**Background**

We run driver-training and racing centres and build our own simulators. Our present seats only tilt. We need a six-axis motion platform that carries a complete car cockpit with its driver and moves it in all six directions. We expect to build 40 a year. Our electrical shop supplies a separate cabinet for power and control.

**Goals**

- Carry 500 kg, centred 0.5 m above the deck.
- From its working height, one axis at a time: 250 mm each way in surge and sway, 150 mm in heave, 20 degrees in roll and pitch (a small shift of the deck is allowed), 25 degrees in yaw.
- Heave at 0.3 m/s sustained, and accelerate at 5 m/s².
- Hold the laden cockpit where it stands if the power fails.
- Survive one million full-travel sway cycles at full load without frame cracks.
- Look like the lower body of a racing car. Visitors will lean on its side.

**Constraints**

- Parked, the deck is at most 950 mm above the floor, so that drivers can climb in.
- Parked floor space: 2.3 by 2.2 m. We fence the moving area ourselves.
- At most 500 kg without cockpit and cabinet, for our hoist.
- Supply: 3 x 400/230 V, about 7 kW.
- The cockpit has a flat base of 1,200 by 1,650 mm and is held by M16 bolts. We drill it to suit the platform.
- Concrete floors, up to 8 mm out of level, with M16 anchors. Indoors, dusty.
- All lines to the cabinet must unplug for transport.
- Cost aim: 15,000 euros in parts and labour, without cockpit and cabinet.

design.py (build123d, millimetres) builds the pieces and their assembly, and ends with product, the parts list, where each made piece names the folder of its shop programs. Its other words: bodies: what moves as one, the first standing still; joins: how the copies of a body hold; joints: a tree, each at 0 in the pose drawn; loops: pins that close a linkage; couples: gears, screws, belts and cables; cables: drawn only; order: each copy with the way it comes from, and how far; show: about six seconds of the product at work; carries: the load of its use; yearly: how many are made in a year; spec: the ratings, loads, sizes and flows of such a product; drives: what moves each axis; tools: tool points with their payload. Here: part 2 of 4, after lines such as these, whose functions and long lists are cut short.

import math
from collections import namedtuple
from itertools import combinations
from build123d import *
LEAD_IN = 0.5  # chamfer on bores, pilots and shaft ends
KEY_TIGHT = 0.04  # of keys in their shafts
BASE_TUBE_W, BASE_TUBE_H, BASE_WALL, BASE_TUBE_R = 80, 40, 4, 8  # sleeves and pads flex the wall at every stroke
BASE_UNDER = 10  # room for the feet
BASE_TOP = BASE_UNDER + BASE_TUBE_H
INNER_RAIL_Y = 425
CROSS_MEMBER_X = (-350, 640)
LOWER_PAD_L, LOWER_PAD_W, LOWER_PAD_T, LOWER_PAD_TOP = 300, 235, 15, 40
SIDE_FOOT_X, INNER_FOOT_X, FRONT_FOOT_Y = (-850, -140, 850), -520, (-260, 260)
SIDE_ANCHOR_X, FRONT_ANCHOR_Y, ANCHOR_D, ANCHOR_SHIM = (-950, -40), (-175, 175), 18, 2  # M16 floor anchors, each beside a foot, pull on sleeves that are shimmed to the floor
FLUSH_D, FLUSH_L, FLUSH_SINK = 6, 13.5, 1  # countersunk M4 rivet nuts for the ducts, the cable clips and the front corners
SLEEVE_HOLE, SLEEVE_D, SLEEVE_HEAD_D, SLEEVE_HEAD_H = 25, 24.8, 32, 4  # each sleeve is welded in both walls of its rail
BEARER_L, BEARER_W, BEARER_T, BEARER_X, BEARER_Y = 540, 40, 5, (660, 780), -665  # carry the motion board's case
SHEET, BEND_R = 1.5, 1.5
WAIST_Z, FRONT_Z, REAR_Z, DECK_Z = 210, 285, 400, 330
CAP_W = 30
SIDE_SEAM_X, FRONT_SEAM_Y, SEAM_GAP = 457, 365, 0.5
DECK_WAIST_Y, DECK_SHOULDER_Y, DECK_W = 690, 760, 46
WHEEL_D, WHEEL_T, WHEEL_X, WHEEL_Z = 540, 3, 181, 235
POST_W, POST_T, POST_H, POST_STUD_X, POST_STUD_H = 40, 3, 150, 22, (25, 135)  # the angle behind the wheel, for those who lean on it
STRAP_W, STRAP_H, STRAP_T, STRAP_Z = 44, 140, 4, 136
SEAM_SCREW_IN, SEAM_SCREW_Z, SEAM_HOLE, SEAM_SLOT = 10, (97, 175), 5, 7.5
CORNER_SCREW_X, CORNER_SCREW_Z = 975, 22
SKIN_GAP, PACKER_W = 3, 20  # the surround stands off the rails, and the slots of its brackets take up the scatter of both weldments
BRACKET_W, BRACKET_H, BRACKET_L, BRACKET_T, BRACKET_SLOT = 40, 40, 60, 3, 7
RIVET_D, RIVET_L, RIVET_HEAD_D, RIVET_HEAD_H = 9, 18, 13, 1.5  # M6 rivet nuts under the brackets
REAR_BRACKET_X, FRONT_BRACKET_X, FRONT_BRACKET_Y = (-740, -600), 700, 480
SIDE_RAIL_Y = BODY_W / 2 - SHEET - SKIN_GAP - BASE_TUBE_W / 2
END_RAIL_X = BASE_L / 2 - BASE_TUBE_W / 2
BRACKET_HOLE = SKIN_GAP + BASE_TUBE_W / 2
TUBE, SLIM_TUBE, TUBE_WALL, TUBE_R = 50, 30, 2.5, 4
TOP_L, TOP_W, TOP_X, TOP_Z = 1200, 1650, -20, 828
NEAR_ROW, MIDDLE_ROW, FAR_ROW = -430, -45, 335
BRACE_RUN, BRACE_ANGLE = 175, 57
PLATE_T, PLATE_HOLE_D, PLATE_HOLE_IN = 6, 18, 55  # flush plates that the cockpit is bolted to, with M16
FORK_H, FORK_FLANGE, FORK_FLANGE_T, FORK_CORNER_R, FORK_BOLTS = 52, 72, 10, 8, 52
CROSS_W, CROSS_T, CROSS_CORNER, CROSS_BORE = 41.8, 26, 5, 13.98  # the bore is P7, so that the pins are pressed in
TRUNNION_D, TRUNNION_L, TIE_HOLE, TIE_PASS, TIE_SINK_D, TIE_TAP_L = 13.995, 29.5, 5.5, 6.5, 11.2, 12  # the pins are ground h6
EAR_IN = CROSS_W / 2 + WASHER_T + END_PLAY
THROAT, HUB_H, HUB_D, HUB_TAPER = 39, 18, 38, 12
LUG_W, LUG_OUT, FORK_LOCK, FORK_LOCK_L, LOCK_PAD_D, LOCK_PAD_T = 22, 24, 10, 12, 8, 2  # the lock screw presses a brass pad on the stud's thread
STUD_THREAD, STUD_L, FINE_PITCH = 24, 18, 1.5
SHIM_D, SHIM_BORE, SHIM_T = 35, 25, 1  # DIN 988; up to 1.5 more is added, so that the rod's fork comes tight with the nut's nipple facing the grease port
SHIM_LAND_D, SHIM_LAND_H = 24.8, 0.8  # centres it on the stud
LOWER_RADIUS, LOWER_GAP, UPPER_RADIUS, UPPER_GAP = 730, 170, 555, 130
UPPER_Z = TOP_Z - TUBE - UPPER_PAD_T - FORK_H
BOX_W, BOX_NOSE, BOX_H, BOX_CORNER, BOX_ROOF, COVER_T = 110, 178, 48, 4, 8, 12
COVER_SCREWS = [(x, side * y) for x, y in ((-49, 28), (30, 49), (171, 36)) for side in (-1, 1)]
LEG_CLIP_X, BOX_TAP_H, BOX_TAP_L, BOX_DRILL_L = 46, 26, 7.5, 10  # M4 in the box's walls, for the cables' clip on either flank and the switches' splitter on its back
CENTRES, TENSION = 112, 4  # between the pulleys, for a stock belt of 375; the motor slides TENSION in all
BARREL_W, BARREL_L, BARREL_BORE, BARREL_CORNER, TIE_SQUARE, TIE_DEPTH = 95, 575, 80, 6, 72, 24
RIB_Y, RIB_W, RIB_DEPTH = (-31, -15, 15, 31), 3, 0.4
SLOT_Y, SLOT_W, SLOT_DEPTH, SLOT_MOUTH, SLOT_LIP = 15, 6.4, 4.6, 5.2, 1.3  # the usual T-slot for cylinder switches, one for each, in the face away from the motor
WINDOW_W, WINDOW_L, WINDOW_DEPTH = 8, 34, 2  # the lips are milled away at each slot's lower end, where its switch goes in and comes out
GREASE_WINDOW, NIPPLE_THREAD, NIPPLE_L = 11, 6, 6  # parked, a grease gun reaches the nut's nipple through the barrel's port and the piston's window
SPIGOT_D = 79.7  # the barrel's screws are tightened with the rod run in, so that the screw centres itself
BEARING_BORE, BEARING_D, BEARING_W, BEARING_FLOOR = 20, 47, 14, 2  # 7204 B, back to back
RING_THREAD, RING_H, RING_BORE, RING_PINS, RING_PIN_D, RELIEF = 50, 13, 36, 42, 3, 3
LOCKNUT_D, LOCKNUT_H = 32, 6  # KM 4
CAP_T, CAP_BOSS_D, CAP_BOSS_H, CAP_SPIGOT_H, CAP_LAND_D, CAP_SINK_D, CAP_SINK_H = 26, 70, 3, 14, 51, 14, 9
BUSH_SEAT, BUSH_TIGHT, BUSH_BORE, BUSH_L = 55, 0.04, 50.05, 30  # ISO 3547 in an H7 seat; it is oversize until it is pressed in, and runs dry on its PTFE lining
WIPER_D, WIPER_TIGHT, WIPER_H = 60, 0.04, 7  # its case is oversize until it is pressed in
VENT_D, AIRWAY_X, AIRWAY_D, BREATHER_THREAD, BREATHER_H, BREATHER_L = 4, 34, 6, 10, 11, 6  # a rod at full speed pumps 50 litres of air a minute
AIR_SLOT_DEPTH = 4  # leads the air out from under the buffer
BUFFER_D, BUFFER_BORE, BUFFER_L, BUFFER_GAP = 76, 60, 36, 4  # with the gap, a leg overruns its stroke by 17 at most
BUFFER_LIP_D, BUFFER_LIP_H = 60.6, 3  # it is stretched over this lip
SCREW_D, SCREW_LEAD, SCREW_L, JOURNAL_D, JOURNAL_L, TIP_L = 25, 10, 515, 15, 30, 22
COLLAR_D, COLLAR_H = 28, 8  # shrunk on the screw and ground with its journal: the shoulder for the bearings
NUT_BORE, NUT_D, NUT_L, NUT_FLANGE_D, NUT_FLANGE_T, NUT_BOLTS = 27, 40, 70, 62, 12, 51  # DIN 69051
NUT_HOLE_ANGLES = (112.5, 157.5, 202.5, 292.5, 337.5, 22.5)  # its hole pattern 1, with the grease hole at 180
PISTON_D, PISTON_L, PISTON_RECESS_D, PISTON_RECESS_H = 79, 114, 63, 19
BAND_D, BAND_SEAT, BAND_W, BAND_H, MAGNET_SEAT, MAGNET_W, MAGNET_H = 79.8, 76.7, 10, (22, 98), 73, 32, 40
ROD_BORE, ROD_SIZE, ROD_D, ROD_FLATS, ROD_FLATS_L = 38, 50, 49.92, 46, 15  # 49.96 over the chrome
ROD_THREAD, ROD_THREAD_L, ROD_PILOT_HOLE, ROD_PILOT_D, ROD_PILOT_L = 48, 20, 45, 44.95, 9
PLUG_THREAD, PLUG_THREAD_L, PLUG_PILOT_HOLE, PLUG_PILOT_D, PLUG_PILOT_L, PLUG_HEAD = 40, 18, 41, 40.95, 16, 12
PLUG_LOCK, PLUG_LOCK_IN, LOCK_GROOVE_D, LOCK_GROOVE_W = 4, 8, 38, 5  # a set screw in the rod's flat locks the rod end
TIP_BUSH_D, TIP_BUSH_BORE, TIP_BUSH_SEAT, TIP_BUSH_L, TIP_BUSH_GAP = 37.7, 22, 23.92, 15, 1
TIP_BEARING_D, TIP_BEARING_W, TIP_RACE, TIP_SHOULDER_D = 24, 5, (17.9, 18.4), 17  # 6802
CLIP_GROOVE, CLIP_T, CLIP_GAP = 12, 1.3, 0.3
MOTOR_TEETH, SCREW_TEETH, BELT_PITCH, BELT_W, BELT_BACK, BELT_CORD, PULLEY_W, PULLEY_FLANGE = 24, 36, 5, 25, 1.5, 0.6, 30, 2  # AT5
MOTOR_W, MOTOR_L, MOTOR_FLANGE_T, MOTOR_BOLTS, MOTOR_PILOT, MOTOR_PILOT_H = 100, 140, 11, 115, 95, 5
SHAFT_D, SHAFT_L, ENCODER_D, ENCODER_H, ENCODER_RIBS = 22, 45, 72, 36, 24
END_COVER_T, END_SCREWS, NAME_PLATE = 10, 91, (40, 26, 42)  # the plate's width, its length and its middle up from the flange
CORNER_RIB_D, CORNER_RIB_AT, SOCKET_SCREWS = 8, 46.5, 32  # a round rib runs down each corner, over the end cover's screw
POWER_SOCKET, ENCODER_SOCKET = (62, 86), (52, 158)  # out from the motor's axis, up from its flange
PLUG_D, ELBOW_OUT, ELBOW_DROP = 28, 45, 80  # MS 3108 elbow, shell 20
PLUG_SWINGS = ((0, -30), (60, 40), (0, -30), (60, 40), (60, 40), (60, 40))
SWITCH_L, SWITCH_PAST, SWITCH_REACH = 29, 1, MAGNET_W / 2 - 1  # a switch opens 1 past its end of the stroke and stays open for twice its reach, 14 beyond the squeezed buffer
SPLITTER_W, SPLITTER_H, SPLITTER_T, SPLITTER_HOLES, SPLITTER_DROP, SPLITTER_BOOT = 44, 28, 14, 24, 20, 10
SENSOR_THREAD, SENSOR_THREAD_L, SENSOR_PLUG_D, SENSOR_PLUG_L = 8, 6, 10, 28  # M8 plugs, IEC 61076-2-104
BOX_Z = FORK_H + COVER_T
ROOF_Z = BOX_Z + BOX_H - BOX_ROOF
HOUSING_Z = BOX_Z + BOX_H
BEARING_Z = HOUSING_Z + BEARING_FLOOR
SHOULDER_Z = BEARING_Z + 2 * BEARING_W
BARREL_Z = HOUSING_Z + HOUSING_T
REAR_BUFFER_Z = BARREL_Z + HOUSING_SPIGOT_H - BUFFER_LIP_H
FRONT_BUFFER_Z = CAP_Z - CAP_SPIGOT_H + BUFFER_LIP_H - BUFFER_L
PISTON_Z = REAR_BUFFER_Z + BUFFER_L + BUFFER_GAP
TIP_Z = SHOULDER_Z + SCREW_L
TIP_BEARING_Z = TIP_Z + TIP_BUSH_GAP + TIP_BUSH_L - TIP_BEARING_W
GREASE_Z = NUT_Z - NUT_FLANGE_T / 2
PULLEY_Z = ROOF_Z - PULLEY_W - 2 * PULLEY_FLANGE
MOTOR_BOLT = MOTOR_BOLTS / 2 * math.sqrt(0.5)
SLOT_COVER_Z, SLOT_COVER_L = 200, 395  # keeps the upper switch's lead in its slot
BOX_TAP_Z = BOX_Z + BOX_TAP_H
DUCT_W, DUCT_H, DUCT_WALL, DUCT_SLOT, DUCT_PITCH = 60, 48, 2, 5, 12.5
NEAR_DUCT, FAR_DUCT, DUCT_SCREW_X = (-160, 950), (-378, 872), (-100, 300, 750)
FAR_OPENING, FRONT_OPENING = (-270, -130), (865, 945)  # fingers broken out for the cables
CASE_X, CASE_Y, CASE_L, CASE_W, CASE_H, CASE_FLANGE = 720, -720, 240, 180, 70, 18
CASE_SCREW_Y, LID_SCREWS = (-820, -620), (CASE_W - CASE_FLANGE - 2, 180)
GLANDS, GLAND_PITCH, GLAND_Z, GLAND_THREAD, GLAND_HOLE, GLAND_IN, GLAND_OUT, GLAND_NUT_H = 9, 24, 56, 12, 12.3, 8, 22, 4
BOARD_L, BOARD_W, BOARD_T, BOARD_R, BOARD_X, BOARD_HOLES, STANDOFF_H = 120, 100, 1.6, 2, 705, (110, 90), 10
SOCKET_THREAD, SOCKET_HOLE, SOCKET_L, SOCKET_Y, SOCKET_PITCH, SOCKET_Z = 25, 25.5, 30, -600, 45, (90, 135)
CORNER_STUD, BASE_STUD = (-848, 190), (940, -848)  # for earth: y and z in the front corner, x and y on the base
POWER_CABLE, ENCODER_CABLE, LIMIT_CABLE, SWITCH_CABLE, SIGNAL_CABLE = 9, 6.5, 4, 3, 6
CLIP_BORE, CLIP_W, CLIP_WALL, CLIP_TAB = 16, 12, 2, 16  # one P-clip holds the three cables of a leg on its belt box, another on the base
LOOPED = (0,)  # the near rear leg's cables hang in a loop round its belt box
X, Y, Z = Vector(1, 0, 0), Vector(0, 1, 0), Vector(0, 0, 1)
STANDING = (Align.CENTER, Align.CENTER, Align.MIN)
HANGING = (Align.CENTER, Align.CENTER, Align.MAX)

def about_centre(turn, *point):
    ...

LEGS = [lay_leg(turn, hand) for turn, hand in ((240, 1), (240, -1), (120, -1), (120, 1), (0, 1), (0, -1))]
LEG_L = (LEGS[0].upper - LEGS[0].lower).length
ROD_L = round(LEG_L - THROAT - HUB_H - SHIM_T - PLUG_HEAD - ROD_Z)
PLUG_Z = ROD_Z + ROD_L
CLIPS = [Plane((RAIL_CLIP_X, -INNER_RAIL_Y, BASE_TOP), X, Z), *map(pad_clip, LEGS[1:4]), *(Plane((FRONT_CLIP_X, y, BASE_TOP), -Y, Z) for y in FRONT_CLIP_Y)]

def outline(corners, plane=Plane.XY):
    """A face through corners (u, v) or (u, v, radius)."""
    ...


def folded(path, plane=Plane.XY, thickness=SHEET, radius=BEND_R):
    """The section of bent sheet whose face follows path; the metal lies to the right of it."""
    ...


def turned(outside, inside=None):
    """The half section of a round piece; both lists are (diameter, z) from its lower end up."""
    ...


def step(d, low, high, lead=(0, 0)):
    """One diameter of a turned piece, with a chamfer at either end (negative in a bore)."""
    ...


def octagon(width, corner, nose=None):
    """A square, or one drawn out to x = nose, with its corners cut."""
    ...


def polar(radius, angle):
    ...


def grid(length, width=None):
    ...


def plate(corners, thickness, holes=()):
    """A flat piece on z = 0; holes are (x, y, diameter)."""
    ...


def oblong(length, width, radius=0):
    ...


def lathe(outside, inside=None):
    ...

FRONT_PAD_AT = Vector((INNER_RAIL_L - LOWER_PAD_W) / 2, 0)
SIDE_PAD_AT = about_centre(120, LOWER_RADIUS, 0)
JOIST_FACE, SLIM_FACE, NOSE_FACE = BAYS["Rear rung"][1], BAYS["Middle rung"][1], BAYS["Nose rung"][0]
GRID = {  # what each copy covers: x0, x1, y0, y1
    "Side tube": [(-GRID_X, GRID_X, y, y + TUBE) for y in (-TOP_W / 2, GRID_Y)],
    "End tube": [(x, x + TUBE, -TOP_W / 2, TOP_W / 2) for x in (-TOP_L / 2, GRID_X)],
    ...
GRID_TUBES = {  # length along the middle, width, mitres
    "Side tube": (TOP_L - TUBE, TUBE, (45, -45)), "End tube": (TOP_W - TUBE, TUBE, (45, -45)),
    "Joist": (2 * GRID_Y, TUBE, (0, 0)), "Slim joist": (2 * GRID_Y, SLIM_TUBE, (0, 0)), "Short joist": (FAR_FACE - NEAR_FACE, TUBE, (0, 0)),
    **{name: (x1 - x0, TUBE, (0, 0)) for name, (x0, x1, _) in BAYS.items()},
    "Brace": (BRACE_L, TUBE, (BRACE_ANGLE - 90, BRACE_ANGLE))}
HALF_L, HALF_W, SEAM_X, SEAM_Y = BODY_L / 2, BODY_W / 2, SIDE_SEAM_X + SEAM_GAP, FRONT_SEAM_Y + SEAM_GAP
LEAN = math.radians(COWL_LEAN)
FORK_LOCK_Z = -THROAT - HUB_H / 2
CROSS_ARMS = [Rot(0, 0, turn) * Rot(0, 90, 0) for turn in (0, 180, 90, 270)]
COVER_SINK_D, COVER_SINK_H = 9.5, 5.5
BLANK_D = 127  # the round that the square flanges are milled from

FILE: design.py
def barrel_section():
    """The outline of the extrusion: four fine grooves in each face, two of which are the switches' slots."""
    half, corners = BARREL_W / 2, []
    for turn in range(4):
        face = [(half, BARREL_CORNER - half, 2)]
        for y in RIB_Y:
            if (turn, abs(y)) == (2, SLOT_Y):
                side = [(half, SLOT_MOUTH / 2), (half - SLOT_LIP, SLOT_MOUTH / 2), (half - SLOT_LIP, SLOT_W / 2), (half - SLOT_DEPTH, SLOT_W / 2)]
                face += [(x, y - v, 0) for x, v in side] + [(x, y + v, 0) for x, v in side[::-1]]
            else:
                face += [(half, y - RIB_W / 2, 0), (half - RIB_DEPTH, y, 0), (half, y + RIB_W / 2, 0)]
        for x, y, r in face + [(half, half - BARREL_CORNER, 2)]:
            point = Vector(x, y).rotate(Axis.Z, 90 * turn)
            corners.append((point.X, point.Y, r))
    return corners


def make_barrel():
    with BuildPart() as part:
        with BuildSketch():
            add(outline(barrel_section()))
            Circle(BARREL_BORE / 2, mode=Mode.SUBTRACT)
            with Locations(*grid(TIE_SQUARE)):
                Circle(6.8 / 2, mode=Mode.SUBTRACT)
        extrude(amount=BARREL_L, dir=Z)
        with Locations((0, 0, 0), (0, 0, BARREL_L - TIE_DEPTH)), Locations(*grid(TIE_SQUARE)):
            Cylinder(8 / 2, TIE_DEPTH, align=STANDING, mode=Mode.SUBTRACT)
        with Locations(Location((0, 0, GREASE_Z - BARREL_Z), (0, -90, 0))):
            Cylinder(BREATHER_THREAD / 2, BARREL_W, align=STANDING, mode=Mode.SUBTRACT)
        with BuildSketch(Plane.YZ.offset(-BARREL_W / 2)):
            with GridLocations(2 * SLOT_Y, 0, 2, 1):
                SlotCenterToCenter(2 * WINDOW_L, WINDOW_W, rotation=90)
        extrude(amount=WINDOW_DEPTH, mode=Mode.SUBTRACT)
    return part.part


CAP_H, CAP_SEAT = CAP_T + CAP_BOSS_H, BUFFER_LIP_H - CAP_SPIGOT_H
CAP_OUTSIDE = step(BUFFER_LIP_D, -CAP_SPIGOT_H, CAP_SEAT, (LEAD_IN, 0)) + step(SPIGOT_D, CAP_SEAT, 0, (1, 0)) + step(BLANK_D, 0, CAP_T) + step(CAP_BOSS_D, CAP_T, CAP_H, (0, 1))
CAP_INSIDE = (step(BUSH_SEAT, -CAP_SPIGOT_H, BUSH_L - CAP_SPIGOT_H, (-LEAD_IN, 0)) + step(CAP_LAND_D, BUSH_L - CAP_SPIGOT_H, CAP_H - WIPER_H)
              + step(WIPER_D, CAP_H - WIPER_H, CAP_H, (0, -LEAD_IN)))
BREATHER_TAP_L, BREATHER_DRILL_L = BREATHER_L + 1, BARREL_W / 2 - AIRWAY_X - 1


def make_front_cap():
    with BuildPart() as part:
        revolve(turned(CAP_OUTSIDE, CAP_INSIDE), Axis.Z)
        extrude(outline(octagon(BARREL_W, BARREL_CORNER)), amount=CAP_H, both=True, mode=Mode.INTERSECT)
        with Locations((0, 0, CAP_T)), Locations(*grid(TIE_SQUARE)):
            CounterBoreHole(9 / 2, CAP_SINK_D / 2, CAP_SINK_H)
        with Locations((AIRWAY_X, 0, CAP_SEAT)):
            Cylinder(AIRWAY_D / 2, BREATHER_H + AIRWAY_D - CAP_SEAT, align=STANDING, mode=Mode.SUBTRACT)
            Box(SPIGOT_D / 2, AIRWAY_D, AIR_SLOT_DEPTH, align=(Align.MIN, Align.CENTER, Align.MIN), mode=Mode.SUBTRACT)
        with Locations(Location((BARREL_W / 2, 0, BREATHER_H), (0, -90, 0))):
            Cylinder(BREATHER_THREAD / 2, BREATHER_TAP_L, align=STANDING, mode=Mode.SUBTRACT)
            Cylinder((BREATHER_THREAD - 1) / 2, BREATHER_DRILL_L, align=STANDING, mode=Mode.SUBTRACT)
    return part.part


def make_rod_bush():
    return lathe(step(BUSH_SEAT + BUSH_TIGHT, 0, BUSH_L, (LEAD_IN, LEAD_IN)), step(BUSH_BORE, 0, BUSH_L, (-LEAD_IN, -LEAD_IN)))


def make_wiper():
    lip = [(ROD_SIZE + 2, 0), (ROD_SIZE + 2, WIPER_H / 2), (ROD_D, WIPER_H), (ROD_D, WIPER_H + 1)]
    return lathe(step(WIPER_D + WIPER_TIGHT, 0, WIPER_H) + [(ROD_SIZE + 4, WIPER_H), (ROD_SIZE + 1, WIPER_H + 1)], lip)


def make_buffer():
    return lathe(step(BUFFER_D, 0, BUFFER_L), step(BUFFER_BORE, 0, BUFFER_L))


def flush_plug():
    """The grease port's plug, and the breather, in which air passes a sintered disc under the socket."""
    with BuildPart() as part:
        revolve(turned(step(BREATHER_THREAD, -BREATHER_L, 0, (LEAD_IN, 0))), Axis.Z)
        extrude(hexagon(6), amount=-BREATHER_L / 2, mode=Mode.SUBTRACT)
    return part.part


ROD_SEAT = PISTON_L - ROD_THREAD_L
PISTON_GROOVES = [(BAND_SEAT, BAND_H[0], BAND_W), (MAGNET_SEAT, MAGNET_H, MAGNET_W), (BAND_SEAT, BAND_H[1], BAND_W)]
PISTON_OUTSIDE = step(PISTON_D, 0, PISTON_L, (1, 1))
PISTON_INSIDE = (step(PISTON_RECESS_D, 0, PISTON_RECESS_H, (-LEAD_IN, 0)) + step(NUT_D, PISTON_RECESS_H, ROD_SEAT - ROD_PILOT_L - 1, (-LEAD_IN, 0))
                 + step(ROD_PILOT_HOLE, ROD_SEAT - ROD_PILOT_L - 1, ROD_SEAT - RELIEF) + step(ROD_THREAD + 0.5, ROD_SEAT - RELIEF, ROD_SEAT) + step(ROD_THREAD, ROD_SEAT, PISTON_L))
NUT_HOLES = [polar(NUT_BOLTS / 2, angle) for angle in NUT_HOLE_ANGLES]
NUT_TAP_L, LOCK_H, GREASE_H = 16, ROD_SEAT - 6.5, GREASE_Z - PISTON_Z


def make_piston():
    with BuildPart() as part:
        revolve(turned(PISTON_OUTSIDE, PISTON_INSIDE), Axis.Z)
        for seat, low, width in PISTON_GROOVES:
            revolve(turned(step(PISTON_D, low, low + width), step(seat, low, low + width)), Axis.Z, mode=Mode.SUBTRACT)
        with Locations((0, 0, PISTON_RECESS_H)), Locations(*NUT_HOLES):
            Cylinder(6 / 2, NUT_TAP_L, align=STANDING, mode=Mode.SUBTRACT)
            Cylinder(5 / 2, NUT_TAP_L + 3, align=STANDING, mode=Mode.SUBTRACT)
        with Locations(Location((0, 0, LOCK_H), (0, 90, 0))):
            Cylinder(5 / 2, PISTON_D, align=STANDING, mode=Mode.SUBTRACT)
        with Locations(Location((0, 0, GREASE_H), (0, -90, 0))):
            Cylinder(GREASE_WINDOW / 2, PISTON_D, align=STANDING, mode=Mode.SUBTRACT)
    return part.part


def split_ring(outside, seat, width, gap):
    with BuildPart() as part:
        revolve(turned(step(outside, 0, width), step(seat, 0, width)), Axis.Z, revolution_arc=360 - gap)
    return part.part


def make_guide_band():
    """Air passes the piston by its gap."""
    return split_ring(BAND_D, BAND_SEAT, BAND_W, 20)


def make_magnet_ring():
    return split_ring(PISTON_D, MAGNET_SEAT + 0.1, MAGNET_W, 6)


ROD_OUTSIDE = (step(ROD_PILOT_D, -ROD_THREAD_L - ROD_PILOT_L, -ROD_THREAD_L, (LEAD_IN, 0)) + step(ROD_THREAD, -ROD_THREAD_L, -RELIEF, (1, 0))
               + step(ROD_THREAD - 2.3, -RELIEF, 0) + step(ROD_D, 0, ROD_L, (0, LEAD_IN)))
PLUG_SEAT = ROD_L - PLUG_PILOT_L - PLUG_THREAD_L - 2
ROD_INSIDE = (step(ROD_BORE, ROD_OUTSIDE[0][1], PLUG_SEAT - RELIEF, (-1, 0)) + step(PLUG_THREAD + 0.5, PLUG_SEAT - RELIEF, PLUG_SEAT)
              + step(PLUG_THREAD, PLUG_SEAT, ROD_L - PLUG_PILOT_L) + step(PLUG_PILOT_HOLE, ROD_L - PLUG_PILOT_L, ROD_L, (0, -LEAD_IN)))
ROD_VENT_H = 5


def flats(low, high):
    """The two spanner flats of the rod and its end, as a side view."""
    return [outline([(side * x, z) for x, z in ((ROD_FLATS / 2, low), (ROD_SIZE, low), (ROD_SIZE, high), (ROD_FLATS / 2, high))], Plane.XZ) for side in (-1, 1)]


def make_rod():
    """Chromed tube; z = 0 is the shoulder that sits on the piston."""
    with BuildPart() as part:
        revolve(turned(ROD_OUTSIDE, ROD_INSIDE), Axis.Z)
        extrude(flats(ROD_L - ROD_FLATS_L, ROD_L), amount=ROD_SIZE, both=True, mode=Mode.SUBTRACT)
        with Locations(Location((0, 0, ROD_L - PLUG_LOCK_IN), (0, 90, 0))):
            Cylinder(PLUG_LOCK / 2, ROD_SIZE, align=STANDING, mode=Mode.SUBTRACT)
        with Locations(Location((0, 0, ROD_VENT_H), (0, 90, 0))):
            Cylinder(VENT_D / 2, ROD_SIZE, align=STANDING, mode=Mode.SUBTRACT)
    return part.part


LOCK_GROOVE = (-PLUG_LOCK_IN - LOCK_GROOVE_W / 2, -PLUG_LOCK_IN + LOCK_GROOVE_W / 2)
PLUG_TOP = LEG_L - THROAT - HUB_H - SHIM_T - PLUG_Z  # PLUG_HEAD, less the rounding of the rod's length
STUD_ROOT = PLUG_TOP + SHIM_LAND_H
PLUG_OUTSIDE = (step(PLUG_THREAD, -PLUG_PILOT_L - PLUG_THREAD_L, -PLUG_PILOT_L - RELIEF, (1, 0)) + step(PLUG_THREAD - 2.3, -PLUG_PILOT_L - RELIEF, -PLUG_PILOT_L + 1)
                + step(PLUG_PILOT_D, -PLUG_PILOT_L + 1, LOCK_GROOVE[0]) + step(LOCK_GROOVE_D, *LOCK_GROOVE) + step(PLUG_PILOT_D, LOCK_GROOVE[1], 0) + step(ROD_D, 0, PLUG_TOP, (0, 1))
                + step(SHIM_LAND_D, PLUG_TOP, STUD_ROOT) + step(STUD_THREAD - 2.3, STUD_ROOT, STUD_ROOT + RELIEF) + step(STUD_THREAD, STUD_ROOT + RELIEF, PLUG_TOP + STUD_L, (0, 1)))


def make_rod_end():
    with BuildPart() as part:
        revolve(turned(PLUG_OUTSIDE), Axis.Z)
        extrude(flats(0, PLUG_TOP), amount=ROD_SIZE, both=True, mode=Mode.SUBTRACT)
    return part.part


TIP_BUSH_OUTSIDE = step(TIP_BUSH_D, 0, TIP_BUSH_L, (1, 1))
TIP_BUSH_INSIDE = step(TIP_BUSH_BORE, 0, TIP_BUSH_L - TIP_BEARING_W) + step(TIP_BUSH_SEAT, TIP_BUSH_L - TIP_BEARING_W, TIP_BUSH_L, (0, -LEAD_IN))
TIP_VENTS = (ROD_BORE + TIP_BEARING_D) / 2


def make_tip_bush():
    """Steadies the screw's free end in the rod: it only slides there, and the screw turns in its ball bearing."""
    with BuildPart() as part:
        revolve(turned(TIP_BUSH_OUTSIDE, TIP_BUSH_INSIDE), Axis.Z)
        with PolarLocations(TIP_VENTS / 2, 2):
            Hole(VENT_D / 2)
    return part.part


# ---------------------------------------------------------------- bought parts of the cylinder
SCREW_KEY, MOTOR_KEY = (5, 22, 3), (6, 25, 3.5)  # DIN 6885: width, length, depth in the shaft
JOURNAL_Z = ROOF_Z - JOURNAL_L + 0.5
KEY_Z = PULLEY_Z + PULLEY_FLANGE + PULLEY_W / 2 + 2
CLIP_Z = TIP_BEARING_Z + TIP_BEARING_W + CLIP_GAP


def key(size, less=0):
    """It lies along z, and x = 0 is the floor of its keyway."""
    with BuildPart() as part:
        with BuildSketch(Plane.YZ):
            SlotOverall(size[1] - less, size[0] - less, rotation=90)
        extrude(amount=size[0])
    return part.part


def make_screw_key():
    return key(SCREW_KEY)


def make_motor_key():
    return key(MOTOR_KEY)


def make_ball_screw():
    """Rolled, with its ends machined; z counts from the lower joint's centre."""
    profile = (step(JOURNAL_D, JOURNAL_Z, ROOF_Z, (LEAD_IN, 0)) + step(BEARING_BORE, ROOF_Z, SHOULDER_Z, (LEAD_IN, 0)) + step(COLLAR_D, SHOULDER_Z, SHOULDER_Z + COLLAR_H)
               + step(SCREW_D, SHOULDER_Z + COLLAR_H, TIP_Z) + step(TIP_SHOULDER_D, TIP_Z, TIP_BEARING_Z) + step(JOURNAL_D, TIP_BEARING_Z, CLIP_Z)
               + step(CLIP_GROOVE, CLIP_Z, CLIP_Z + CLIP_T + 0.05) + step(JOURNAL_D, CLIP_Z + CLIP_T + 0.05, TIP_Z + TIP_L, (0, LEAD_IN)))
    with BuildPart() as part:
        revolve(turned(profile), Axis.Z)
        add(Pos(JOURNAL_D / 2 - SCREW_KEY[2], 0, KEY_Z + 2) * key(SCREW_KEY, KEY_TIGHT), mode=Mode.SUBTRACT)
        with Locations((0, 0, JOURNAL_Z)):
            Cylinder(6 / 2, 14, align=STANDING, mode=Mode.SUBTRACT)
    return part.part


def make_ball_nut():
    with BuildPart() as part:
        revolve(turned(step(NUT_FLANGE_D, -NUT_FLANGE_T, 0) + step(NUT_D - 0.03, 0, NUT_L - NUT_FLANGE_T, (0, 1)), step(NUT_BORE, -NUT_FLANGE_T, NUT_L - NUT_FLANGE_T)), Axis.Z)
        with Locations(*NUT_HOLES):
            Hole(6.6 / 2)
        with Locations(Location((-NUT_FLANGE_D / 2, 0, -NUT_FLANGE_T / 2), (0, 90, 0))):
            Cylinder(NIPPLE_THREAD / 2, NIPPLE_L + 2, align=STANDING, mode=Mode.SUBTRACT)
            Cylinder(3 / 2, NUT_FLANGE_D / 2, align=STANDING, mode=Mode.SUBTRACT)
    return part.part


def make_grease_nipple():
    with BuildPart() as part:
        extrude(hexagon(7), amount=3, dir=Z)
        revolve(turned(step(NIPPLE_THREAD, -NIPPLE_L, 0, (LEAD_IN, 0))), Axis.Z)
        revolve(turned([(2, -NIPPLE_L), (2, 1.5), (6, 3)]), Axis.Z, mode=Mode.SUBTRACT)
    return part.part


def make_tip_inner():
    return lathe(step(TIP_RACE[0], 0, TIP_BEARING_W), step(JOURNAL_D, 0, TIP_BEARING_W))


def make_tip_outer():
    return lathe(step(TIP_BEARING_D, 0, TIP_BEARING_W, (0.3, 0.3)), step(TIP_RACE[1], 0, TIP_BEARING_W))


RACE, BALL = (28.6, 39), 7.9  # shoulders of the inner and the outer ring


def make_bearing_inner():
    with BuildPart() as part:
        revolve(turned(step(RACE[0], 0, BEARING_W), step(BEARING_BORE, 0, BEARING_W, (-LEAD_IN, -LEAD_IN))), Axis.Z)
        revolve(ball_row(BALL), Axis.Z)
    return part.part


def make_bearing_outer():
    with BuildPart() as part:
        revolve(turned(step(BEARING_D, 0, BEARING_W, (LEAD_IN, LEAD_IN)), step(RACE[1], 0, BEARING_W)), Axis.Z)
        revolve(ball_row(BALL + 0.2), Axis.Z, mode=Mode.SUBTRACT)
    return part.part


def ball_row(d):
    return outline([(sum(RACE) / 4 + x, BEARING_W / 2 + z) for x, z in (polar(d / 2, 22.5 + 45 * k) for k in range(8))], Plane.XZ)


def make_locknut():
    with BuildPart() as part:
        revolve(turned(step(LOCKNUT_D, 0, LOCKNUT_H, (LEAD_IN, 2.5)), step(BEARING_BORE, 0, LOCKNUT_H)), Axis.Z)
        with PolarLocations(LOCKNUT_D / 2, 4):
            Box(4, 4, LOCKNUT_H, align=STANDING, mode=Mode.SUBTRACT)
    return part.part


PULLEY_H, TOOTH_H, TOOTH_TIP, TOOTH_ROOT = PULLEY_W + 2 * PULLEY_FLANGE, 1.2, 2.5, 3.6
SCREW_PULLEY_D, MOTOR_PULLEY_D = (teeth * BELT_PITCH / math.pi - 2 * BELT_CORD for teeth in (SCREW_TEETH, MOTOR_TEETH))
BELT_SLANT = math.degrees(math.asin((SCREW_PULLEY_D - MOTOR_PULLEY_D) / 2 / CENTRES))
LOCK_SCREW_L = 5


def tooth():
    """About its middle; it points to -x."""
    return outline([(TOOTH_H / 2, -TOOTH_ROOT / 2), (TOOTH_H / 2, TOOTH_ROOT / 2), (-TOOTH_H / 2, TOOTH_TIP / 2), (-TOOTH_H / 2, -TOOTH_TIP / 2)])


def pulley(d, teeth, bore, key_size, flanged):
    with BuildPart() as part:
        with BuildSketch(Plane.XY.offset(PULLEY_FLANGE)):
            Circle(d / 2)
            with PolarLocations(d / 2 - TOOTH_H / 2, teeth):
                add(tooth(), mode=Mode.SUBTRACT)
        extrude(amount=PULLEY_W)
        with Locations((0, 0, 0), (0, 0, PULLEY_H - PULLEY_FLANGE)):
            Cylinder(d / 2 + (4 if flanged else -8), PULLEY_FLANGE, align=STANDING)
        Hole(bore / 2)
        Box(bore / 2 - key_size[2] + key_size[0] + 0.2, key_size[0], PULLEY_H, align=(Align.MIN, Align.CENTER, Align.MIN), mode=Mode.SUBTRACT)
        if flanged:  # a set screw bears on the shaft, square to the key
            with Locations(Location((0, 0, KEY_Z - PULLEY_Z), (-90, 0, 0))):
                Cylinder(5 / 2, d, align=STANDING, mode=Mode.SUBTRACT)
        else:  # an end washer lies in it
            Cylinder(22 / 2, PULLEY_H - JOURNAL_L, align=STANDING, mode=Mode.SUBTRACT)
    return part.part


def make_screw_pulley():
    return pulley(SCREW_PULLEY_D, SCREW_TEETH, JOURNAL_D, SCREW_KEY, False)


def make_motor_pulley():
    return pulley(MOTOR_PULLEY_D, MOTOR_TEETH, SHAFT_D, MOTOR_KEY, True)


def belt_run(side, out=0):
    """Where a free run leaves the screw's and the motor's pulley, so far out from their faces."""
    return [Vector(x, 0) + Vector(*polar(d / 2 + out, side * (90 - BELT_SLANT))) for x, d in ((0, SCREW_PULLEY_D), (CENTRES, MOTOR_PULLEY_D))]


def make_belt():
    with BuildPart() as part:
        with BuildSketch():
            for out, mode in ((BELT_BACK, Mode.ADD), (0, Mode.SUBTRACT)):
                near, far = belt_run(-1, out), belt_run(1, out)
                with BuildLine():
                    Line(*near)
                    ThreePointArc(near[1], (CENTRES + MOTOR_PULLEY_D / 2 + out, 0), far[1])
                    Line(*far[::-1])
                    ThreePointArc(far[0], (-SCREW_PULLEY_D / 2 - out, 0), near[0])
                make_face(mode=mode)
            for side in (-1, 1):
                start, end = belt_run(side, -TOOTH_H / 2)
                with Locations(Location((start + end) / 2, (0, 0, side * (90 - BELT_SLANT)))), GridLocations(0, BELT_PITCH, 1, CENTRES // BELT_PITCH - 5):
                    add(tooth())
        extrude(amount=BELT_W)
    return part.part


def make_end_washer():
    return lathe(step(20, 0, 2), step(6.4, 0, 2))


AIR_GAP = 1
ROTOR = step(SHAFT_D, -SHAFT_L, 25, (1, 0)) + step(50, 25, 100) + step(SHAFT_D, 100, MOTOR_L - 10)

def make_motor():
    """Case, stator, brake and encoder; z = 0 is its flange's face, and its sockets look along x."""
    with BuildPart() as part:
        with BuildSketch():
            add(outline(octagon(MOTOR_W, 4)))
            with Locations(*grid(2 * MOTOR_BOLT)):
                Circle(9 / 2, mode=Mode.SUBTRACT)
        extrude(amount=MOTOR_FLANGE_T, dir=Z)
        with BuildSketch(Plane.XY.offset(MOTOR_FLANGE_T)):
            Rectangle(MOTOR_W, MOTOR_W)
            with Locations(*grid(MOTOR_W - 4)):
                RectangleRounded(31, 31, 8, mode=Mode.SUBTRACT)  # room for the flange screws
        extrude(amount=MOTOR_L - MOTOR_FLANGE_T)
        with Locations((0, 0, MOTOR_FLANGE_T)), PolarLocations(MOTOR_W / 2, 4), GridLocations(0, 50, 1, 2):
            Box(3, 4, MOTOR_L - MOTOR_FLANGE_T - END_COVER_T, align=STANDING, mode=Mode.SUBTRACT)  # flutes
        with Locations((0, 0, MOTOR_L - END_COVER_T)), PolarLocations(MOTOR_W / 2, 4):
            Box(1.6, MOTOR_W, 1, mode=Mode.SUBTRACT)  # the end cover's seam
        with Locations((0, 0, MOTOR_L)), PolarLocations(END_SCREWS / 2, 4, 45):
            add(button_screw(3, 6))
        with Locations((MOTOR_W / 2, 0, NAME_PLATE[2])):
            Box(1, *NAME_PLATE[:2])
        revolve(turned(step(MOTOR_PILOT - 0.05, -MOTOR_PILOT_H, 0, (LEAD_IN, 0))), Axis.Z)
        revolve(turned(step(ENCODER_D + 12, MOTOR_L, MOTOR_L + 4) + step(ENCODER_D, MOTOR_L + 4, MOTOR_L + ENCODER_H, (0, 3))), Axis.Z)
        with Locations((0, 0, MOTOR_L + 8)), PolarLocations(ENCODER_D / 2, ENCODER_RIBS):
            Box(3, 4, ENCODER_H, align=STANDING, mode=Mode.SUBTRACT)  # between the encoder cap's ribs
        for (out, up), width in ((POWER_SOCKET, 42), (ENCODER_SOCKET, 34)):
            with Locations(Location((out, 0, up), (0, 90, 0))):
                Box(width, width, 26, align=HANGING)
                Cylinder(PLUG_D / 2, 12, align=STANDING)
        with Locations(Location((POWER_SOCKET[0], 0, POWER_SOCKET[1]), (0, 90, 0))), Locations(*grid(SOCKET_SCREWS)):
            add(button_screw(3, 6))
        with Locations((0, 0, MOTOR_FLANGE_T)), PolarLocations(CORNER_RIB_AT, 4, 45):
            Cylinder(CORNER_RIB_D / 2, MOTOR_L - END_COVER_T - MOTOR_FLANGE_T, align=STANDING)
        revolve(turned([(d + 2 * AIR_GAP, z + AIR_GAP * way) for (d, z), way in zip(ROTOR[1:], (0, -1, -1, 1, 1, 1))]), Axis.Z, mode=Mode.SUBTRACT)
    return part.part


def make_rotor():
    with BuildPart() as part:
        revolve(turned(ROTOR), Axis.Z)
        add(Pos(SHAFT_D / 2 - MOTOR_KEY[2], 0, KEY_Z - HOUSING_Z) * key(MOTOR_KEY, KEY_TIGHT), mode=Mode.SUBTRACT)
    return part.part


def make_motor_plug():
    """Its coupling nut screws on a socket along x; the cable leaves toward -z."""
    bend = PLUG_D / 2 + 2
    with BuildPart() as part:
        with BuildLine():
            FilletPolyline((0, 0, 0), (ELBOW_OUT, 0, 0), (ELBOW_OUT, 0, -40), radius=bend)
        with BuildSketch(Plane.YZ):
            Circle(PLUG_D / 2)
        sweep()
        with Locations(Location((0, 0, 0), (0, 90, 0))):
            Cylinder(PLUG_D / 2 + 4, 18, align=STANDING)
            Cylinder(PLUG_D / 2, 12, align=STANDING, mode=Mode.SUBTRACT)
        with Locations((ELBOW_OUT, 0, -24)):
            Cylinder(PLUG_D / 2 + 2, 10, align=HANGING)
        with Locations((ELBOW_OUT, 0, -40)):
            Box(PLUG_D + 8, 14, 8, align=HANGING)  # cable clamp
            Cone(7.5, 9.5, ELBOW_DROP - 40, align=HANGING)  # boot
        with Locations(*(Location((ELBOW_OUT + side * PLUG_D / 2, 7, -44), (-90, 0, 0)) for side in (-1, 1))):
            add(button_screw(3, 6))
    return part.part


def make_limit_switch():
    """x = 0 is the slot's floor, on which its screw bears to jack it against the lips."""
    play = 0.2
    side = [(play, SLOT_W - play), (SLOT_DEPTH - SLOT_LIP, SLOT_W - play), (SLOT_DEPTH - SLOT_LIP, SLOT_MOUTH - play), (SLOT_DEPTH, SLOT_MOUTH - play)]
    with BuildPart() as part:
        extrude(outline([(x, -w / 2) for x, w in side] + [(x, w / 2) for x, w in side[::-1]]), amount=SWITCH_L / 2, both=True)
        with Locations(Rot(0, 90, 0)):
            Cylinder(3 / 2, SLOT_DEPTH, align=STANDING)
    return part.part


def make_slot_cover():
    """x = 0 is the barrel's face; its barbs snap behind the slot's lips, on either side of the lead."""
    neck = SLOT_MOUTH / 2 - 0.05
    side = [(0, neck), (-SLOT_LIP, neck), (-SLOT_LIP, neck + 0.4), (-SLOT_LIP - 1.2, neck - 0.4), (-SLOT_LIP - 1.2, neck - 0.8), (-0.8, neck - 0.8)]
    with BuildPart() as part:
        extrude(outline(side + [(x, -y) for x, y in side[::-1]]), amount=SLOT_COVER_L, dir=Z)
    return part.part


def make_splitter():
    """Its two sockets open in z = 0, and its moulded-on lead leaves toward +y; either face may lie on the belt box."""
    with BuildPart() as part:
        Box(SPLITTER_T, SPLITTER_W, SPLITTER_H, align=HANGING)
        fillet(part.edges().filter_by(Axis.X), 2)
        with GridLocations(0, 2 * SLOT_Y, 1, 2):
            Cylinder(SENSOR_THREAD / 2, SENSOR_THREAD_L + 2, align=HANGING, mode=Mode.SUBTRACT)
        with Locations(*(Location((0, side * SPLITTER_HOLES / 2, -SPLITTER_DROP), (0, 90, 0)) for side in (-1, 1))):
            Cylinder(4.5 / 2, SPLITTER_T, mode=Mode.SUBTRACT)
        with Locations(Location((0, SPLITTER_W / 2, -SPLITTER_DROP), (-90, 0, 0))):
            Cone(LIMIT_CABLE / 2 + 2, LIMIT_CABLE / 2 + 1, SPLITTER_BOOT, align=STANDING)
    return part.part


def make_switch_plug():
    """z = 0 bears on the socket; the lead leaves its other end."""
    return lathe(step(SENSOR_THREAD, -SENSOR_THREAD_L, 0, (LEAD_IN, 0)) + step(SENSOR_PLUG_D, 0, SENSOR_PLUG_L - 10) + [(SWITCH_CABLE + 2, SENSOR_PLUG_L)])


# ---------------------------------------------------------------- ducts, case and sockets
def duct(span, opening, both=False):
    """x is that of the machine, z = 0 its sole; the opening is in its +y wall, or in both."""
    middle, length, half = sum(span) / 2, span[1] - span[0], DUCT_W / 2
    wall = [(half, 0), (half, DUCT_H - 6), (half - 1.5, DUCT_H - 6), (half - 1.5, DUCT_H - 3), (half - 0.9, DUCT_H - 3), (half - 1.5, DUCT_H),
            (half - 3, DUCT_H), (half - 3, DUCT_H - 7.5), (half - DUCT_WALL, DUCT_H - 7.5), (half - DUCT_WALL, DUCT_WALL)]
    with BuildPart() as part:
        extrude(outline(wall + [(-y, z) for y, z in wall[::-1]], Plane.YZ.offset(middle)), amount=length / 2, both=True)
        with Locations((middle, 0, 10)), GridLocations(DUCT_PITCH, 0, int(length / DUCT_PITCH) - 1, 1):
            Box(DUCT_SLOT, DUCT_W, DUCT_H - 20, align=STANDING, mode=Mode.SUBTRACT)
        with Locations((opening[0], -half * both, DUCT_WALL + 1)):
            Box(opening[1] - opening[0], DUCT_W, DUCT_H, align=Align.MIN, mode=Mode.SUBTRACT)
        with Locations(*((x, 0) for x in DUCT_SCREW_X)):
            Hole(4.5 / 2)
    return part.part


def duct_lid(span):
    half = DUCT_W / 2
    side = [(half + 0.5, 1.5, 1.5), (half + 0.5, -5.5), (half - 1.5, -5.5), (half - 1.5, -3), (half - 0.9, -3), (half - 0.9, 0)]
    with BuildPart() as part:
        extrude(outline(side + [(-y, *rest) for y, *rest in side[::-1]], Plane.YZ.offset(sum(span) / 2)), amount=(span[1] - span[0]) / 2, both=True)
    return part.part


def make_near_duct():
    return duct(NEAR_DUCT, FRONT_OPENING, both=True)


def make_far_duct():
    return duct(FAR_DUCT, FAR_OPENING)


def make_near_duct_lid():
    return duct_lid(NEAR_DUCT)


def make_far_duct_lid():
    return duct_lid(FAR_DUCT)


CASE_BACK, CASE_FRONT, CASE_TOP = CASE_X - CASE_W / 2, CASE_X + CASE_W / 2, BASE_UNDER + CASE_H
CASE_SCREWS = [(x, y) for x in BEARER_X for y in CASE_SCREW_Y]
LID_HOLES = [(CASE_X + x, CASE_Y + y) for x, y in grid(*LID_SCREWS)]
STANDOFFS = [(BOARD_X + x, CASE_Y + y) for y, x in grid(*BOARD_HOLES)]
GLAND_Y = [CASE_Y + GLAND_PITCH * (k - (GLANDS - 1) / 2) for k in range(GLANDS)]
CLINCH_HOLE, STANDOFF_HOLE = 5.4, 4.2


def make_case():
    """Floor, both long walls and their flanges, in the frame of the whole machine."""
    path = [(CASE_FRONT - CASE_FLANGE, CASE_TOP), (CASE_FRONT, CASE_TOP), (CASE_FRONT, BASE_UNDER), (CASE_BACK, BASE_UNDER), (CASE_BACK, CASE_TOP), (CASE_BACK + CASE_FLANGE, CASE_TOP)]
    with BuildPart() as part:
        extrude(folded(path, Plane.XZ.offset(-CASE_Y)), amount=CASE_L / 2, both=True)
        with BuildSketch(Plane.XY.offset(BASE_UNDER)):
            for spots, d in ((CASE_SCREWS, SEAM_HOLE), (STANDOFFS, STANDOFF_HOLE)):
                with Locations(*spots):
                    Circle(d / 2)
        extrude(amount=SHEET, mode=Mode.SUBTRACT)
        with Locations((0, 0, CASE_TOP)), Locations(*LID_HOLES):
            Cylinder(CLINCH_HOLE / 2, SHEET, align=HANGING, mode=Mode.SUBTRACT)
        with BuildSketch(Plane.YZ.offset(CASE_FRONT)):
            with Locations(*((y, GLAND_Z) for y in GLAND_Y)):
                Circle(GLAND_HOLE / 2)
        extrude(amount=-SHEET, mode=Mode.SUBTRACT)
    return part.part


def make_case_end():
    return plate(oblong(CASE_W, CASE_H, BEND_R + SHEET), SHEET)


def make_case_lid():
    return plate(oblong(CASE_W, CASE_L + 2 * SHEET, 4), SHEET, [(x, y, 4.5) for x, y in grid(*LID_SCREWS)])


def make_gland():
    with BuildPart() as part:
        revolve(turned(step(GLAND_THREAD, -GLAND_IN, 5.5) + [(16.8, 5.5), (16.8, 16), (15.9, 17.5), (GLAND_THREAD, GLAND_OUT)]), Axis.Z)
        extrude(hexagon(15), amount=3.5, dir=Z)
        Hole(ENCODER_CABLE / 2)
    return part.part


def make_cable_clip():
    """The cables run along x; z = 0 is the underside of its tab."""
    radius = CLIP_BORE / 2 + CLIP_WALL
    with BuildPart() as part:
        with BuildSketch(Plane.YZ):
            Rectangle(CLIP_TAB + CLIP_W / 2, CLIP_WALL, align=Align.MIN)
            with Locations((0, radius)):
                Circle(radius)
                Circle(CLIP_BORE / 2, mode=Mode.SUBTRACT)
        extrude(amount=CLIP_W / 2, both=True)
        with Locations((0, CLIP_TAB)):
            Hole(5.3 / 2)
    return part.part


def make_motion_board():
    return plate(oblong(BOARD_L, BOARD_W, BOARD_R), BOARD_T, [(x, y, 3.2) for x, y in grid(*BOARD_HOLES)])


def socket(nose):
    """z = 0 is the panel's outer face; the body is threaded for its ring nut, and a key in its mouth clocks the plug."""
    with BuildPart() as part:
        revolve(turned(step(SOCKET_THREAD, -SOCKET_L, 0, (1, 0)) + step(SOCKET_THREAD + 7, 0, 3) + step(nose, 3, 15, (0, LEAD_IN))), Axis.Z)
        with BuildSketch(Plane.XY.offset(3)):
            Circle(nose / 2 - 2)
            with Locations((nose / 2 - 2, 0)):
                Rectangle(3, 2, mode=Mode.SUBTRACT)
        extrude(amount=12, mode=Mode.SUBTRACT)
    return part.part


# ---------------------------------------------------------------- fasteners
CAP_HEADS, BUTTON_HEADS = {5: (8.5, 4), 6: (10, 5), 8: (13, 6), 10: (16, 8)}, {3: (5.7, 1.65, 2), 4: (7.6, 2.2, 2.5), 5: (9.5, 2.75, 3), 6: (10.5, 3.3, 4)}


def hexagon(across, z=0):
    return outline([polar(across / math.sqrt(3), 60 * k) for k in range(6)], Plane.XY.offset(z))


def cap_screw(d, length):
    head, socket = CAP_HEADS[d]
    with BuildPart() as part:
        revolve(turned(step(d, -length, 0, (0.6, 0)) + step(head, 0, d, (0, 0.6))), Axis.Z)
        extrude(hexagon(socket, d), amount=0.55 * d, dir=-Z, mode=Mode.SUBTRACT)
    return part.part


def button_screw(d, length):
    head, height, socket = BUTTON_HEADS[d]
    with BuildPart() as part:
        revolve(turned(step(d, -length, 0, (0.1 * d, 0)) + [(head, 0), (head, 0.15 * height), (0.8 * head, 0.65 * height), (0.45 * head, height)]), Axis.Z)
        extrude(hexagon(socket, height), amount=0.6 * height, dir=-Z, mode=Mode.SUBTRACT)
    return part.part


def make_tie_screw():
    with BuildPart() as part:
        revolve(turned(step(5, -50, 0, (LEAD_IN, (5 - TIE_SINK_D) / 2))), Axis.Z)
        extrude(hexagon(3), amount=2, dir=-Z, mode=Mode.SUBTRACT)
    return part.part


def set_screw(d, length):
    with BuildPart() as part:
        revolve(turned(step(d, -length, 0, (0.6, 0))), Axis.Z)
        extrude(hexagon(d / 2), amount=2.3, dir=-Z, mode=Mode.SUBTRACT)
    return part.part


def nut(d, across, height):
    with BuildPart() as part:
        extrude(hexagon(across), amount=height, dir=Z)
        Hole(d / 2)
    return part.part


def make_clip():
    with BuildPart() as part:
        revolve(turned(step(23, 0, CLIP_T), step(CLIP_GROOVE, 0, CLIP_T)), Axis.Z)
        extrude(outline([(0, -5.2), (12, -6), (12, 6), (0, 5.2)]), amount=CLIP_T, dir=Z, mode=Mode.SUBTRACT)
    return part.part


def make_clinch_nut():
    return lathe(step(CLINCH_HOLE, -0.9, 0) + step(7.9, 0, 2), step(4, -0.9, 2))


def make_rivet_nut():
    return lathe(step(RIVET_D, -RIVET_L, 0, (LEAD_IN, 0)) + step(RIVET_HEAD_D, 0, RIVET_HEAD_H), step(6, -RIVET_L, RIVET_HEAD_H))


def make_flush_nut():
    return lathe(step(FLUSH_D, -FLUSH_L, 0, (LEAD_IN, -FLUSH_SINK)), step(4, -FLUSH_L, 0))


WELD_STUD_L, WELD_FLANGE_T = 12, 0.8


def make_weld_stud():
    return lathe(step(6.5, 0, WELD_FLANGE_T) + step(5, WELD_FLANGE_T, WELD_STUD_L, (0, 0.6)))


def make_post_nut():
    with BuildPart() as part:
        extrude(hexagon(8), amount=4.7, dir=Z)
        revolve(turned([(7.5, 4.7), (6.4, 6.2)]), Axis.Z)  # the nylon collar
        Hole(5 / 2)
    return part.part


def make_standoff():
    return lathe(step(STANDOFF_HOLE, 0, STANDOFF_H), step(3, 0, STANDOFF_H))


# ---------------------------------------------------------------- where each copy stands
BASE_MID, ACROSS, FLIP, SIDES = BASE_UNDER + BASE_TUBE_H / 2, Rot(0, 0, 90), Rot(180, 0, 0), (-1, 1)
TOP = Pos(TOP_X, 0, TOP_Z)
FEET = [(x, side * SIDE_RAIL_Y) for side in SIDES for x in SIDE_FOOT_X] + [(END_RAIL_X, y) for y in FRONT_FOOT_Y] + [(INNER_FOOT_X, side * INNER_RAIL_Y) for side in SIDES]
ANCHORS = [(x, side * SIDE_RAIL_Y) for side in SIDES for x in SIDE_ANCHOR_X] + [(END_RAIL_X, y) for y in FRONT_ANCHOR_Y]
POST = Pos(WHEEL_X - POST_STUD_X, SHEET - HALF_W, BASE_TOP)
SEAMS = [(Vector(i * SIDE_SEAM_X, j * HALF_W), X * i, Y * j) for j in SIDES for i in SIDES] + [(Vector(HALF_L, j * FRONT_SEAM_Y), Y * j, X) for j in SIDES]  # place, toward the corner, outward
BRACKETS = ([Pos(x, j * (HALF_W - SHEET), BASE_TOP + RIVET_HEAD_H) * Rot(0, 0, 90 + 90 * j) for x in (*REAR_BRACKET_X, FRONT_BRACKET_X) for j in SIDES]
            + [Pos(HALF_L - SHEET, j * FRONT_BRACKET_Y, BASE_TOP + RIVET_HEAD_H) * ACROSS for j in SIDES])
BRACE_AT = (SLIM_FACE - BRACE_RUN / 2, BRACE_RUN / 2 * math.tan(math.radians(BRACE_ANGLE)) + TUBE / 2)
BOARD_Z, BRACKET_WASHER_T = BASE_UNDER + STANDOFF_H, 1.6
OUTWARD = Rot(0, 90, 0)  # turns a piece's z to x


def facing(point, way):
    return Plane(point, z_dir=way).location


def in_grid(name, turns=None):
    """The copies of a tube or plate of the top frame, from what they cover."""
    is_tube = name in GRID_TUBES
    turns = turns or [90 * (is_tube and y1 - y0 > x1 - x0) for x0, x1, y0, y1 in GRID[name]]
    return [TOP * Pos((x0 + x1) / 2, (y0 + y1) / 2, -TUBE / 2 if is_tube else -PLATE_T) * Rot(0, 0, turn) for (x0, x1, y0, y1), turn in zip(GRID[name], turns)]


def on_legs(*places):
    return [leg.plane.location * place for leg in LEGS for place in places]


def up(z, x=0, y=0):
    return Pos(x, y, z)


def on_rods(place):
    """A rod's flats look outward."""
    return [Plane(leg.lower, leg.plane.z_dir.cross(leg.swing), leg.plane.z_dir).location * place for leg in LEGS]


def forks(leg):
    """On the base, under the belt cover, under the top frame, on the rod."""
    along = leg.plane.z_dir
    return [Plane(*frame).location for frame in ((leg.lower, leg.level, Z), (leg.lower, leg.tilt, -along), (leg.upper, leg.radial, -Z), (leg.upper, leg.swing, along))]


def crosses(leg):
    return [Plane(leg.lower, leg.level, leg.plane.z_dir).location, Plane(leg.upper, leg.radial, leg.radial.cross(leg.swing)).location]


def fork_screws(*which):
    return [forks(leg)[k] * Pos(x, y, FORK_FLANGE_T - FORK_H) for leg in LEGS for k in which for x, y in grid(FORK_BOLTS)]


def on_arms(reach, *which):
    return [cross * CROSS_ARMS[k] * up(reach) for leg in LEGS for cross in crosses(leg) for k in which]


def uphill(leg):
    """Which flank of a leg, +y or -y, looks up."""
    return math.copysign(1, leg.tilt.dot(leg.plane.y_dir))


def plugs(leg):
    """The power and the encoder elbow; their swings differ, so that one's cable passes the other."""
    return [leg.plane.location * up(HOUSING_Z + high, CENTRES + out) * Rot(uphill(leg) * swing, 0, 0) for (out, high), swing in zip((POWER_SOCKET, ENCODER_SOCKET), PLUG_SWINGS[LEGS.index(leg)])]


def leg_clip(leg):
    """On the belt box's uphill flank. The cables pass it down the leg, or toward the box's back where they hang in a loop."""
    screw = Plane((LEG_CLIP_X, uphill(leg) * BOX_W / 2, BOX_TAP_Z), -X if LEGS.index(leg) in LOOPED else Z * -uphill(leg), Y * uphill(leg))
    return Plane(leg.plane.location * screw.location * up(0, 0, -CLIP_TAB))


EARTH_STUD, EARTH_STUD_L = facing((HALF_L, *CORNER_STUD), -X), 16
CLIP_FEET = [clip.location * up(0, 0, CLIP_TAB) for clip in CLIPS]
DUCT_FEET = [Pos(x, j * INNER_RAIL_Y, BASE_TOP) for j in SIDES for x in DUCT_SCREW_X]
CORNER_FEET = [facing((CORNER_SCREW_X, j * (HALF_W - SHEET - SKIN_GAP), CORNER_SCREW_Z), Y * j) for j in SIDES]
PLACES = {
    "Side rail": [Pos(0, j * SIDE_RAIL_Y, BASE_MID) for j in SIDES],
    "Front rail": [Pos(END_RAIL_X, 0, BASE_MID) * ACROSS],
    "Rear rail": [Pos(-END_RAIL_X, 0, BASE_MID) * ACROSS],
    "Inner rail": [Pos(0, j * INNER_RAIL_Y, BASE_MID) for j in SIDES],
    "Cross member": [Pos(x, 0, BASE_MID) * ACROSS for x in CROSS_MEMBER_X],
    "Side stub": [Pos(SIDE_PAD_AT.X + i * (LOWER_PAD_L + BASE_TUBE_W) / 2, j * (SIDE_RAIL_Y + INNER_RAIL_Y) / 2, BASE_MID) * ACROSS for j in SIDES for i in SIDES],
    "Front stub": [Pos(FRONT_PAD_AT.X, j * (LOWER_PAD_L + BASE_TUBE_W) / 2, BASE_MID) for j in SIDES],
    "Bearer": [Pos(x, BEARER_Y, BASE_UNDER - BEARER_T) * ACROSS for x in BEARER_X],
    "Front pad": [Pos(FRONT_PAD_AT.X, 0, LOWER_PAD_TOP - LOWER_PAD_T)],
    "Side pad": [Pos(SIDE_PAD_AT.X, -SIDE_PAD_AT.Y, LOWER_PAD_TOP) * FLIP, Pos(SIDE_PAD_AT.X, SIDE_PAD_AT.Y, LOWER_PAD_TOP - LOWER_PAD_T)],
    "Post": [POST],
    "Foot sleeve": [Pos(x, y, BASE_TOP) for x, y in FEET],
    "Anchor sleeve": [Pos(x, y, BASE_TOP) for x, y in ANCHORS],
    "Foot": [Pos(x, y, 0) for x, y in FEET],
    "Foot nut": [Pos(x, y, BASE_TOP + SLEEVE_HEAD_H) for x, y in FEET],

    **{name: in_grid(name) for name in GRID},
    "Side tube": in_grid("Side tube", (0, 180)),
    "End tube": in_grid("End tube", (-90, 90)),
    "Seat plate": in_grid("Seat plate", (0, 180)),
    "Brace": [TOP * Pos(BRACE_AT[0], row + j * BRACE_AT[1], -TUBE / 2) * Rot(90 - 90 * j, 0, 0) * Rot(0, 0, BRACE_ANGLE) for j, row in zip(SIDES, (NEAR_ROW, FAR_ROW))],
    "Upper pad": [Pos(about_centre(turn, UPPER_RADIUS, 0, UPPER_Z + FORK_H)) * Rot(0, 0, turn) for turn in (180, -60, 60)],

    "Rear side": [Plane.XZ.offset(d).location for d in (HALF_W - SHEET, -HALF_W)],
    "Rear strip": [Plane.XZ.offset(d).location for d in (HALF_W - CAP_W, SHEET - HALF_W)],
    "Rear wall": [Plane.YZ.offset(-HALF_L).location],
    "Deck": [Plane.YZ.offset(SHEET - HALF_L).location],
    "Cowl": [Plane((DECK_W - HALF_L, 0, REAR_Z - SHEET), -Y, (math.cos(LEAN), 0, math.sin(LEAN))).location],
    "Near corner": [Location()],
    "Far corner": [Location()],
    "Front strip": [Plane.XZ.offset(d).location for d in (HALF_W - CAP_W, SHEET - HALF_W)],
    "Nose strip": [Plane((HALF_L - SHEET, 0, 0), -Y, -X).location, Plane.YZ.offset(HALF_L - CAP_W).location],
    "Side panel": [Pos(0, j * HALF_W, 0) * Rot(0, 0, 90 + 90 * j) for j in SIDES],
    "Front panel": [Pos(HALF_L, 0, 0) * ACROSS],
    "Strap": [Plane(at - out * SHEET + Z * STRAP_Z, along, -out).location for at, along, out in SEAMS],
    "Wheel": [Plane.XZ.offset(HALF_W).location * Pos(WHEEL_X, WHEEL_Z)],
    "Bracket": BRACKETS,
    "Packer": CORNER_FEET,
    "Rivet nut": [place * Pos(0, BRACKET_HOLE, -RIVET_HEAD_H) for place in BRACKETS],
    "Bracket washer": [place * Pos(0, BRACKET_HOLE, BRACKET_T) for place in BRACKETS],
    "Bracket screw": [place * Pos(0, BRACKET_HOLE, BRACKET_T + BRACKET_WASHER_T) for place in BRACKETS],
    "Seam screw": [facing(at + along * SEAM_SCREW_IN + Z * z, out) for at, along, out in SEAMS for z in SEAM_SCREW_Z],
    "Weld stud": [POST * facing((POST_STUD_X, 0, h), Y) for h in POST_STUD_H] + [Pos(*BASE_STUD, BASE_TOP)],
    "Post nut": [POST * facing((POST_STUD_X, POST_T, h), Y) for h in POST_STUD_H],

    "Flange fork": [fork for leg in LEGS for fork in forks(leg)[:3]],
    "Rod fork": [forks(leg)[3] for leg in LEGS],
    "Pad screw": fork_screws(0, 2),
    "Heel screw": fork_screws(1),
    "Fork shim": on_rods(up(PLUG_Z + PLUG_TOP)),
    "Lock pad": [forks(leg)[3] * facing((0, STUD_THREAD / 2, FORK_LOCK_Z), Y) for leg in LEGS],
    "Fork lock screw": [forks(leg)[3] * facing((0, STUD_THREAD / 2 + LOCK_PAD_T + FORK_LOCK_L, FORK_LOCK_Z), Y) for leg in LEGS],
    "Needle bearing": [fork * arm * up(EAR_IN) for leg in LEGS for fork in forks(leg) for arm in CROSS_ARMS[:2]],
    "Cross": [cross for leg in LEGS for cross in crosses(leg)],
    "Cross pin": [cross * Rot(90, 0, 0) for leg in LEGS for cross in crosses(leg)],
    "Trunnion": on_arms(TRUNNION_D / 2, 0),
    "Tapped trunnion": on_arms(TRUNNION_D / 2, 1),
    "Tie screw": on_arms(TRUNNION_D / 2 + TRUNNION_L, 0),
    "Thrust washer": on_arms(CROSS_W / 2, 0, 1, 2, 3),

    "Belt cover": on_legs(up(FORK_H)),
    "Cover screw": on_legs(*(up(FORK_H + COVER_SINK_H, x, y) * FLIP for x, y in COVER_SCREWS)),
    "Belt box": on_legs(up(BOX_Z)),
    "Barrel screw": on_legs(*(up(ROOF_Z, x, y) * FLIP for x, y in grid(TIE_SQUARE))),
    "Bearing housing": on_legs(up(HOUSING_Z)),
    "Bearing inner": on_legs(up(BEARING_Z), up(BEARING_Z + BEARING_W)),
    "Bearing outer": on_legs(up(BEARING_Z), up(BEARING_Z + BEARING_W)),
    "Bearing ring": on_legs(up(SHOULDER_Z)),
    "Buffer": on_legs(up(REAR_BUFFER_Z), up(FRONT_BUFFER_Z)),
    "Barrel": on_legs(up(BARREL_Z)),
    "Grease plug": on_legs(up(GREASE_Z, -BARREL_W / 2) * Rot(0, -90, 0)),
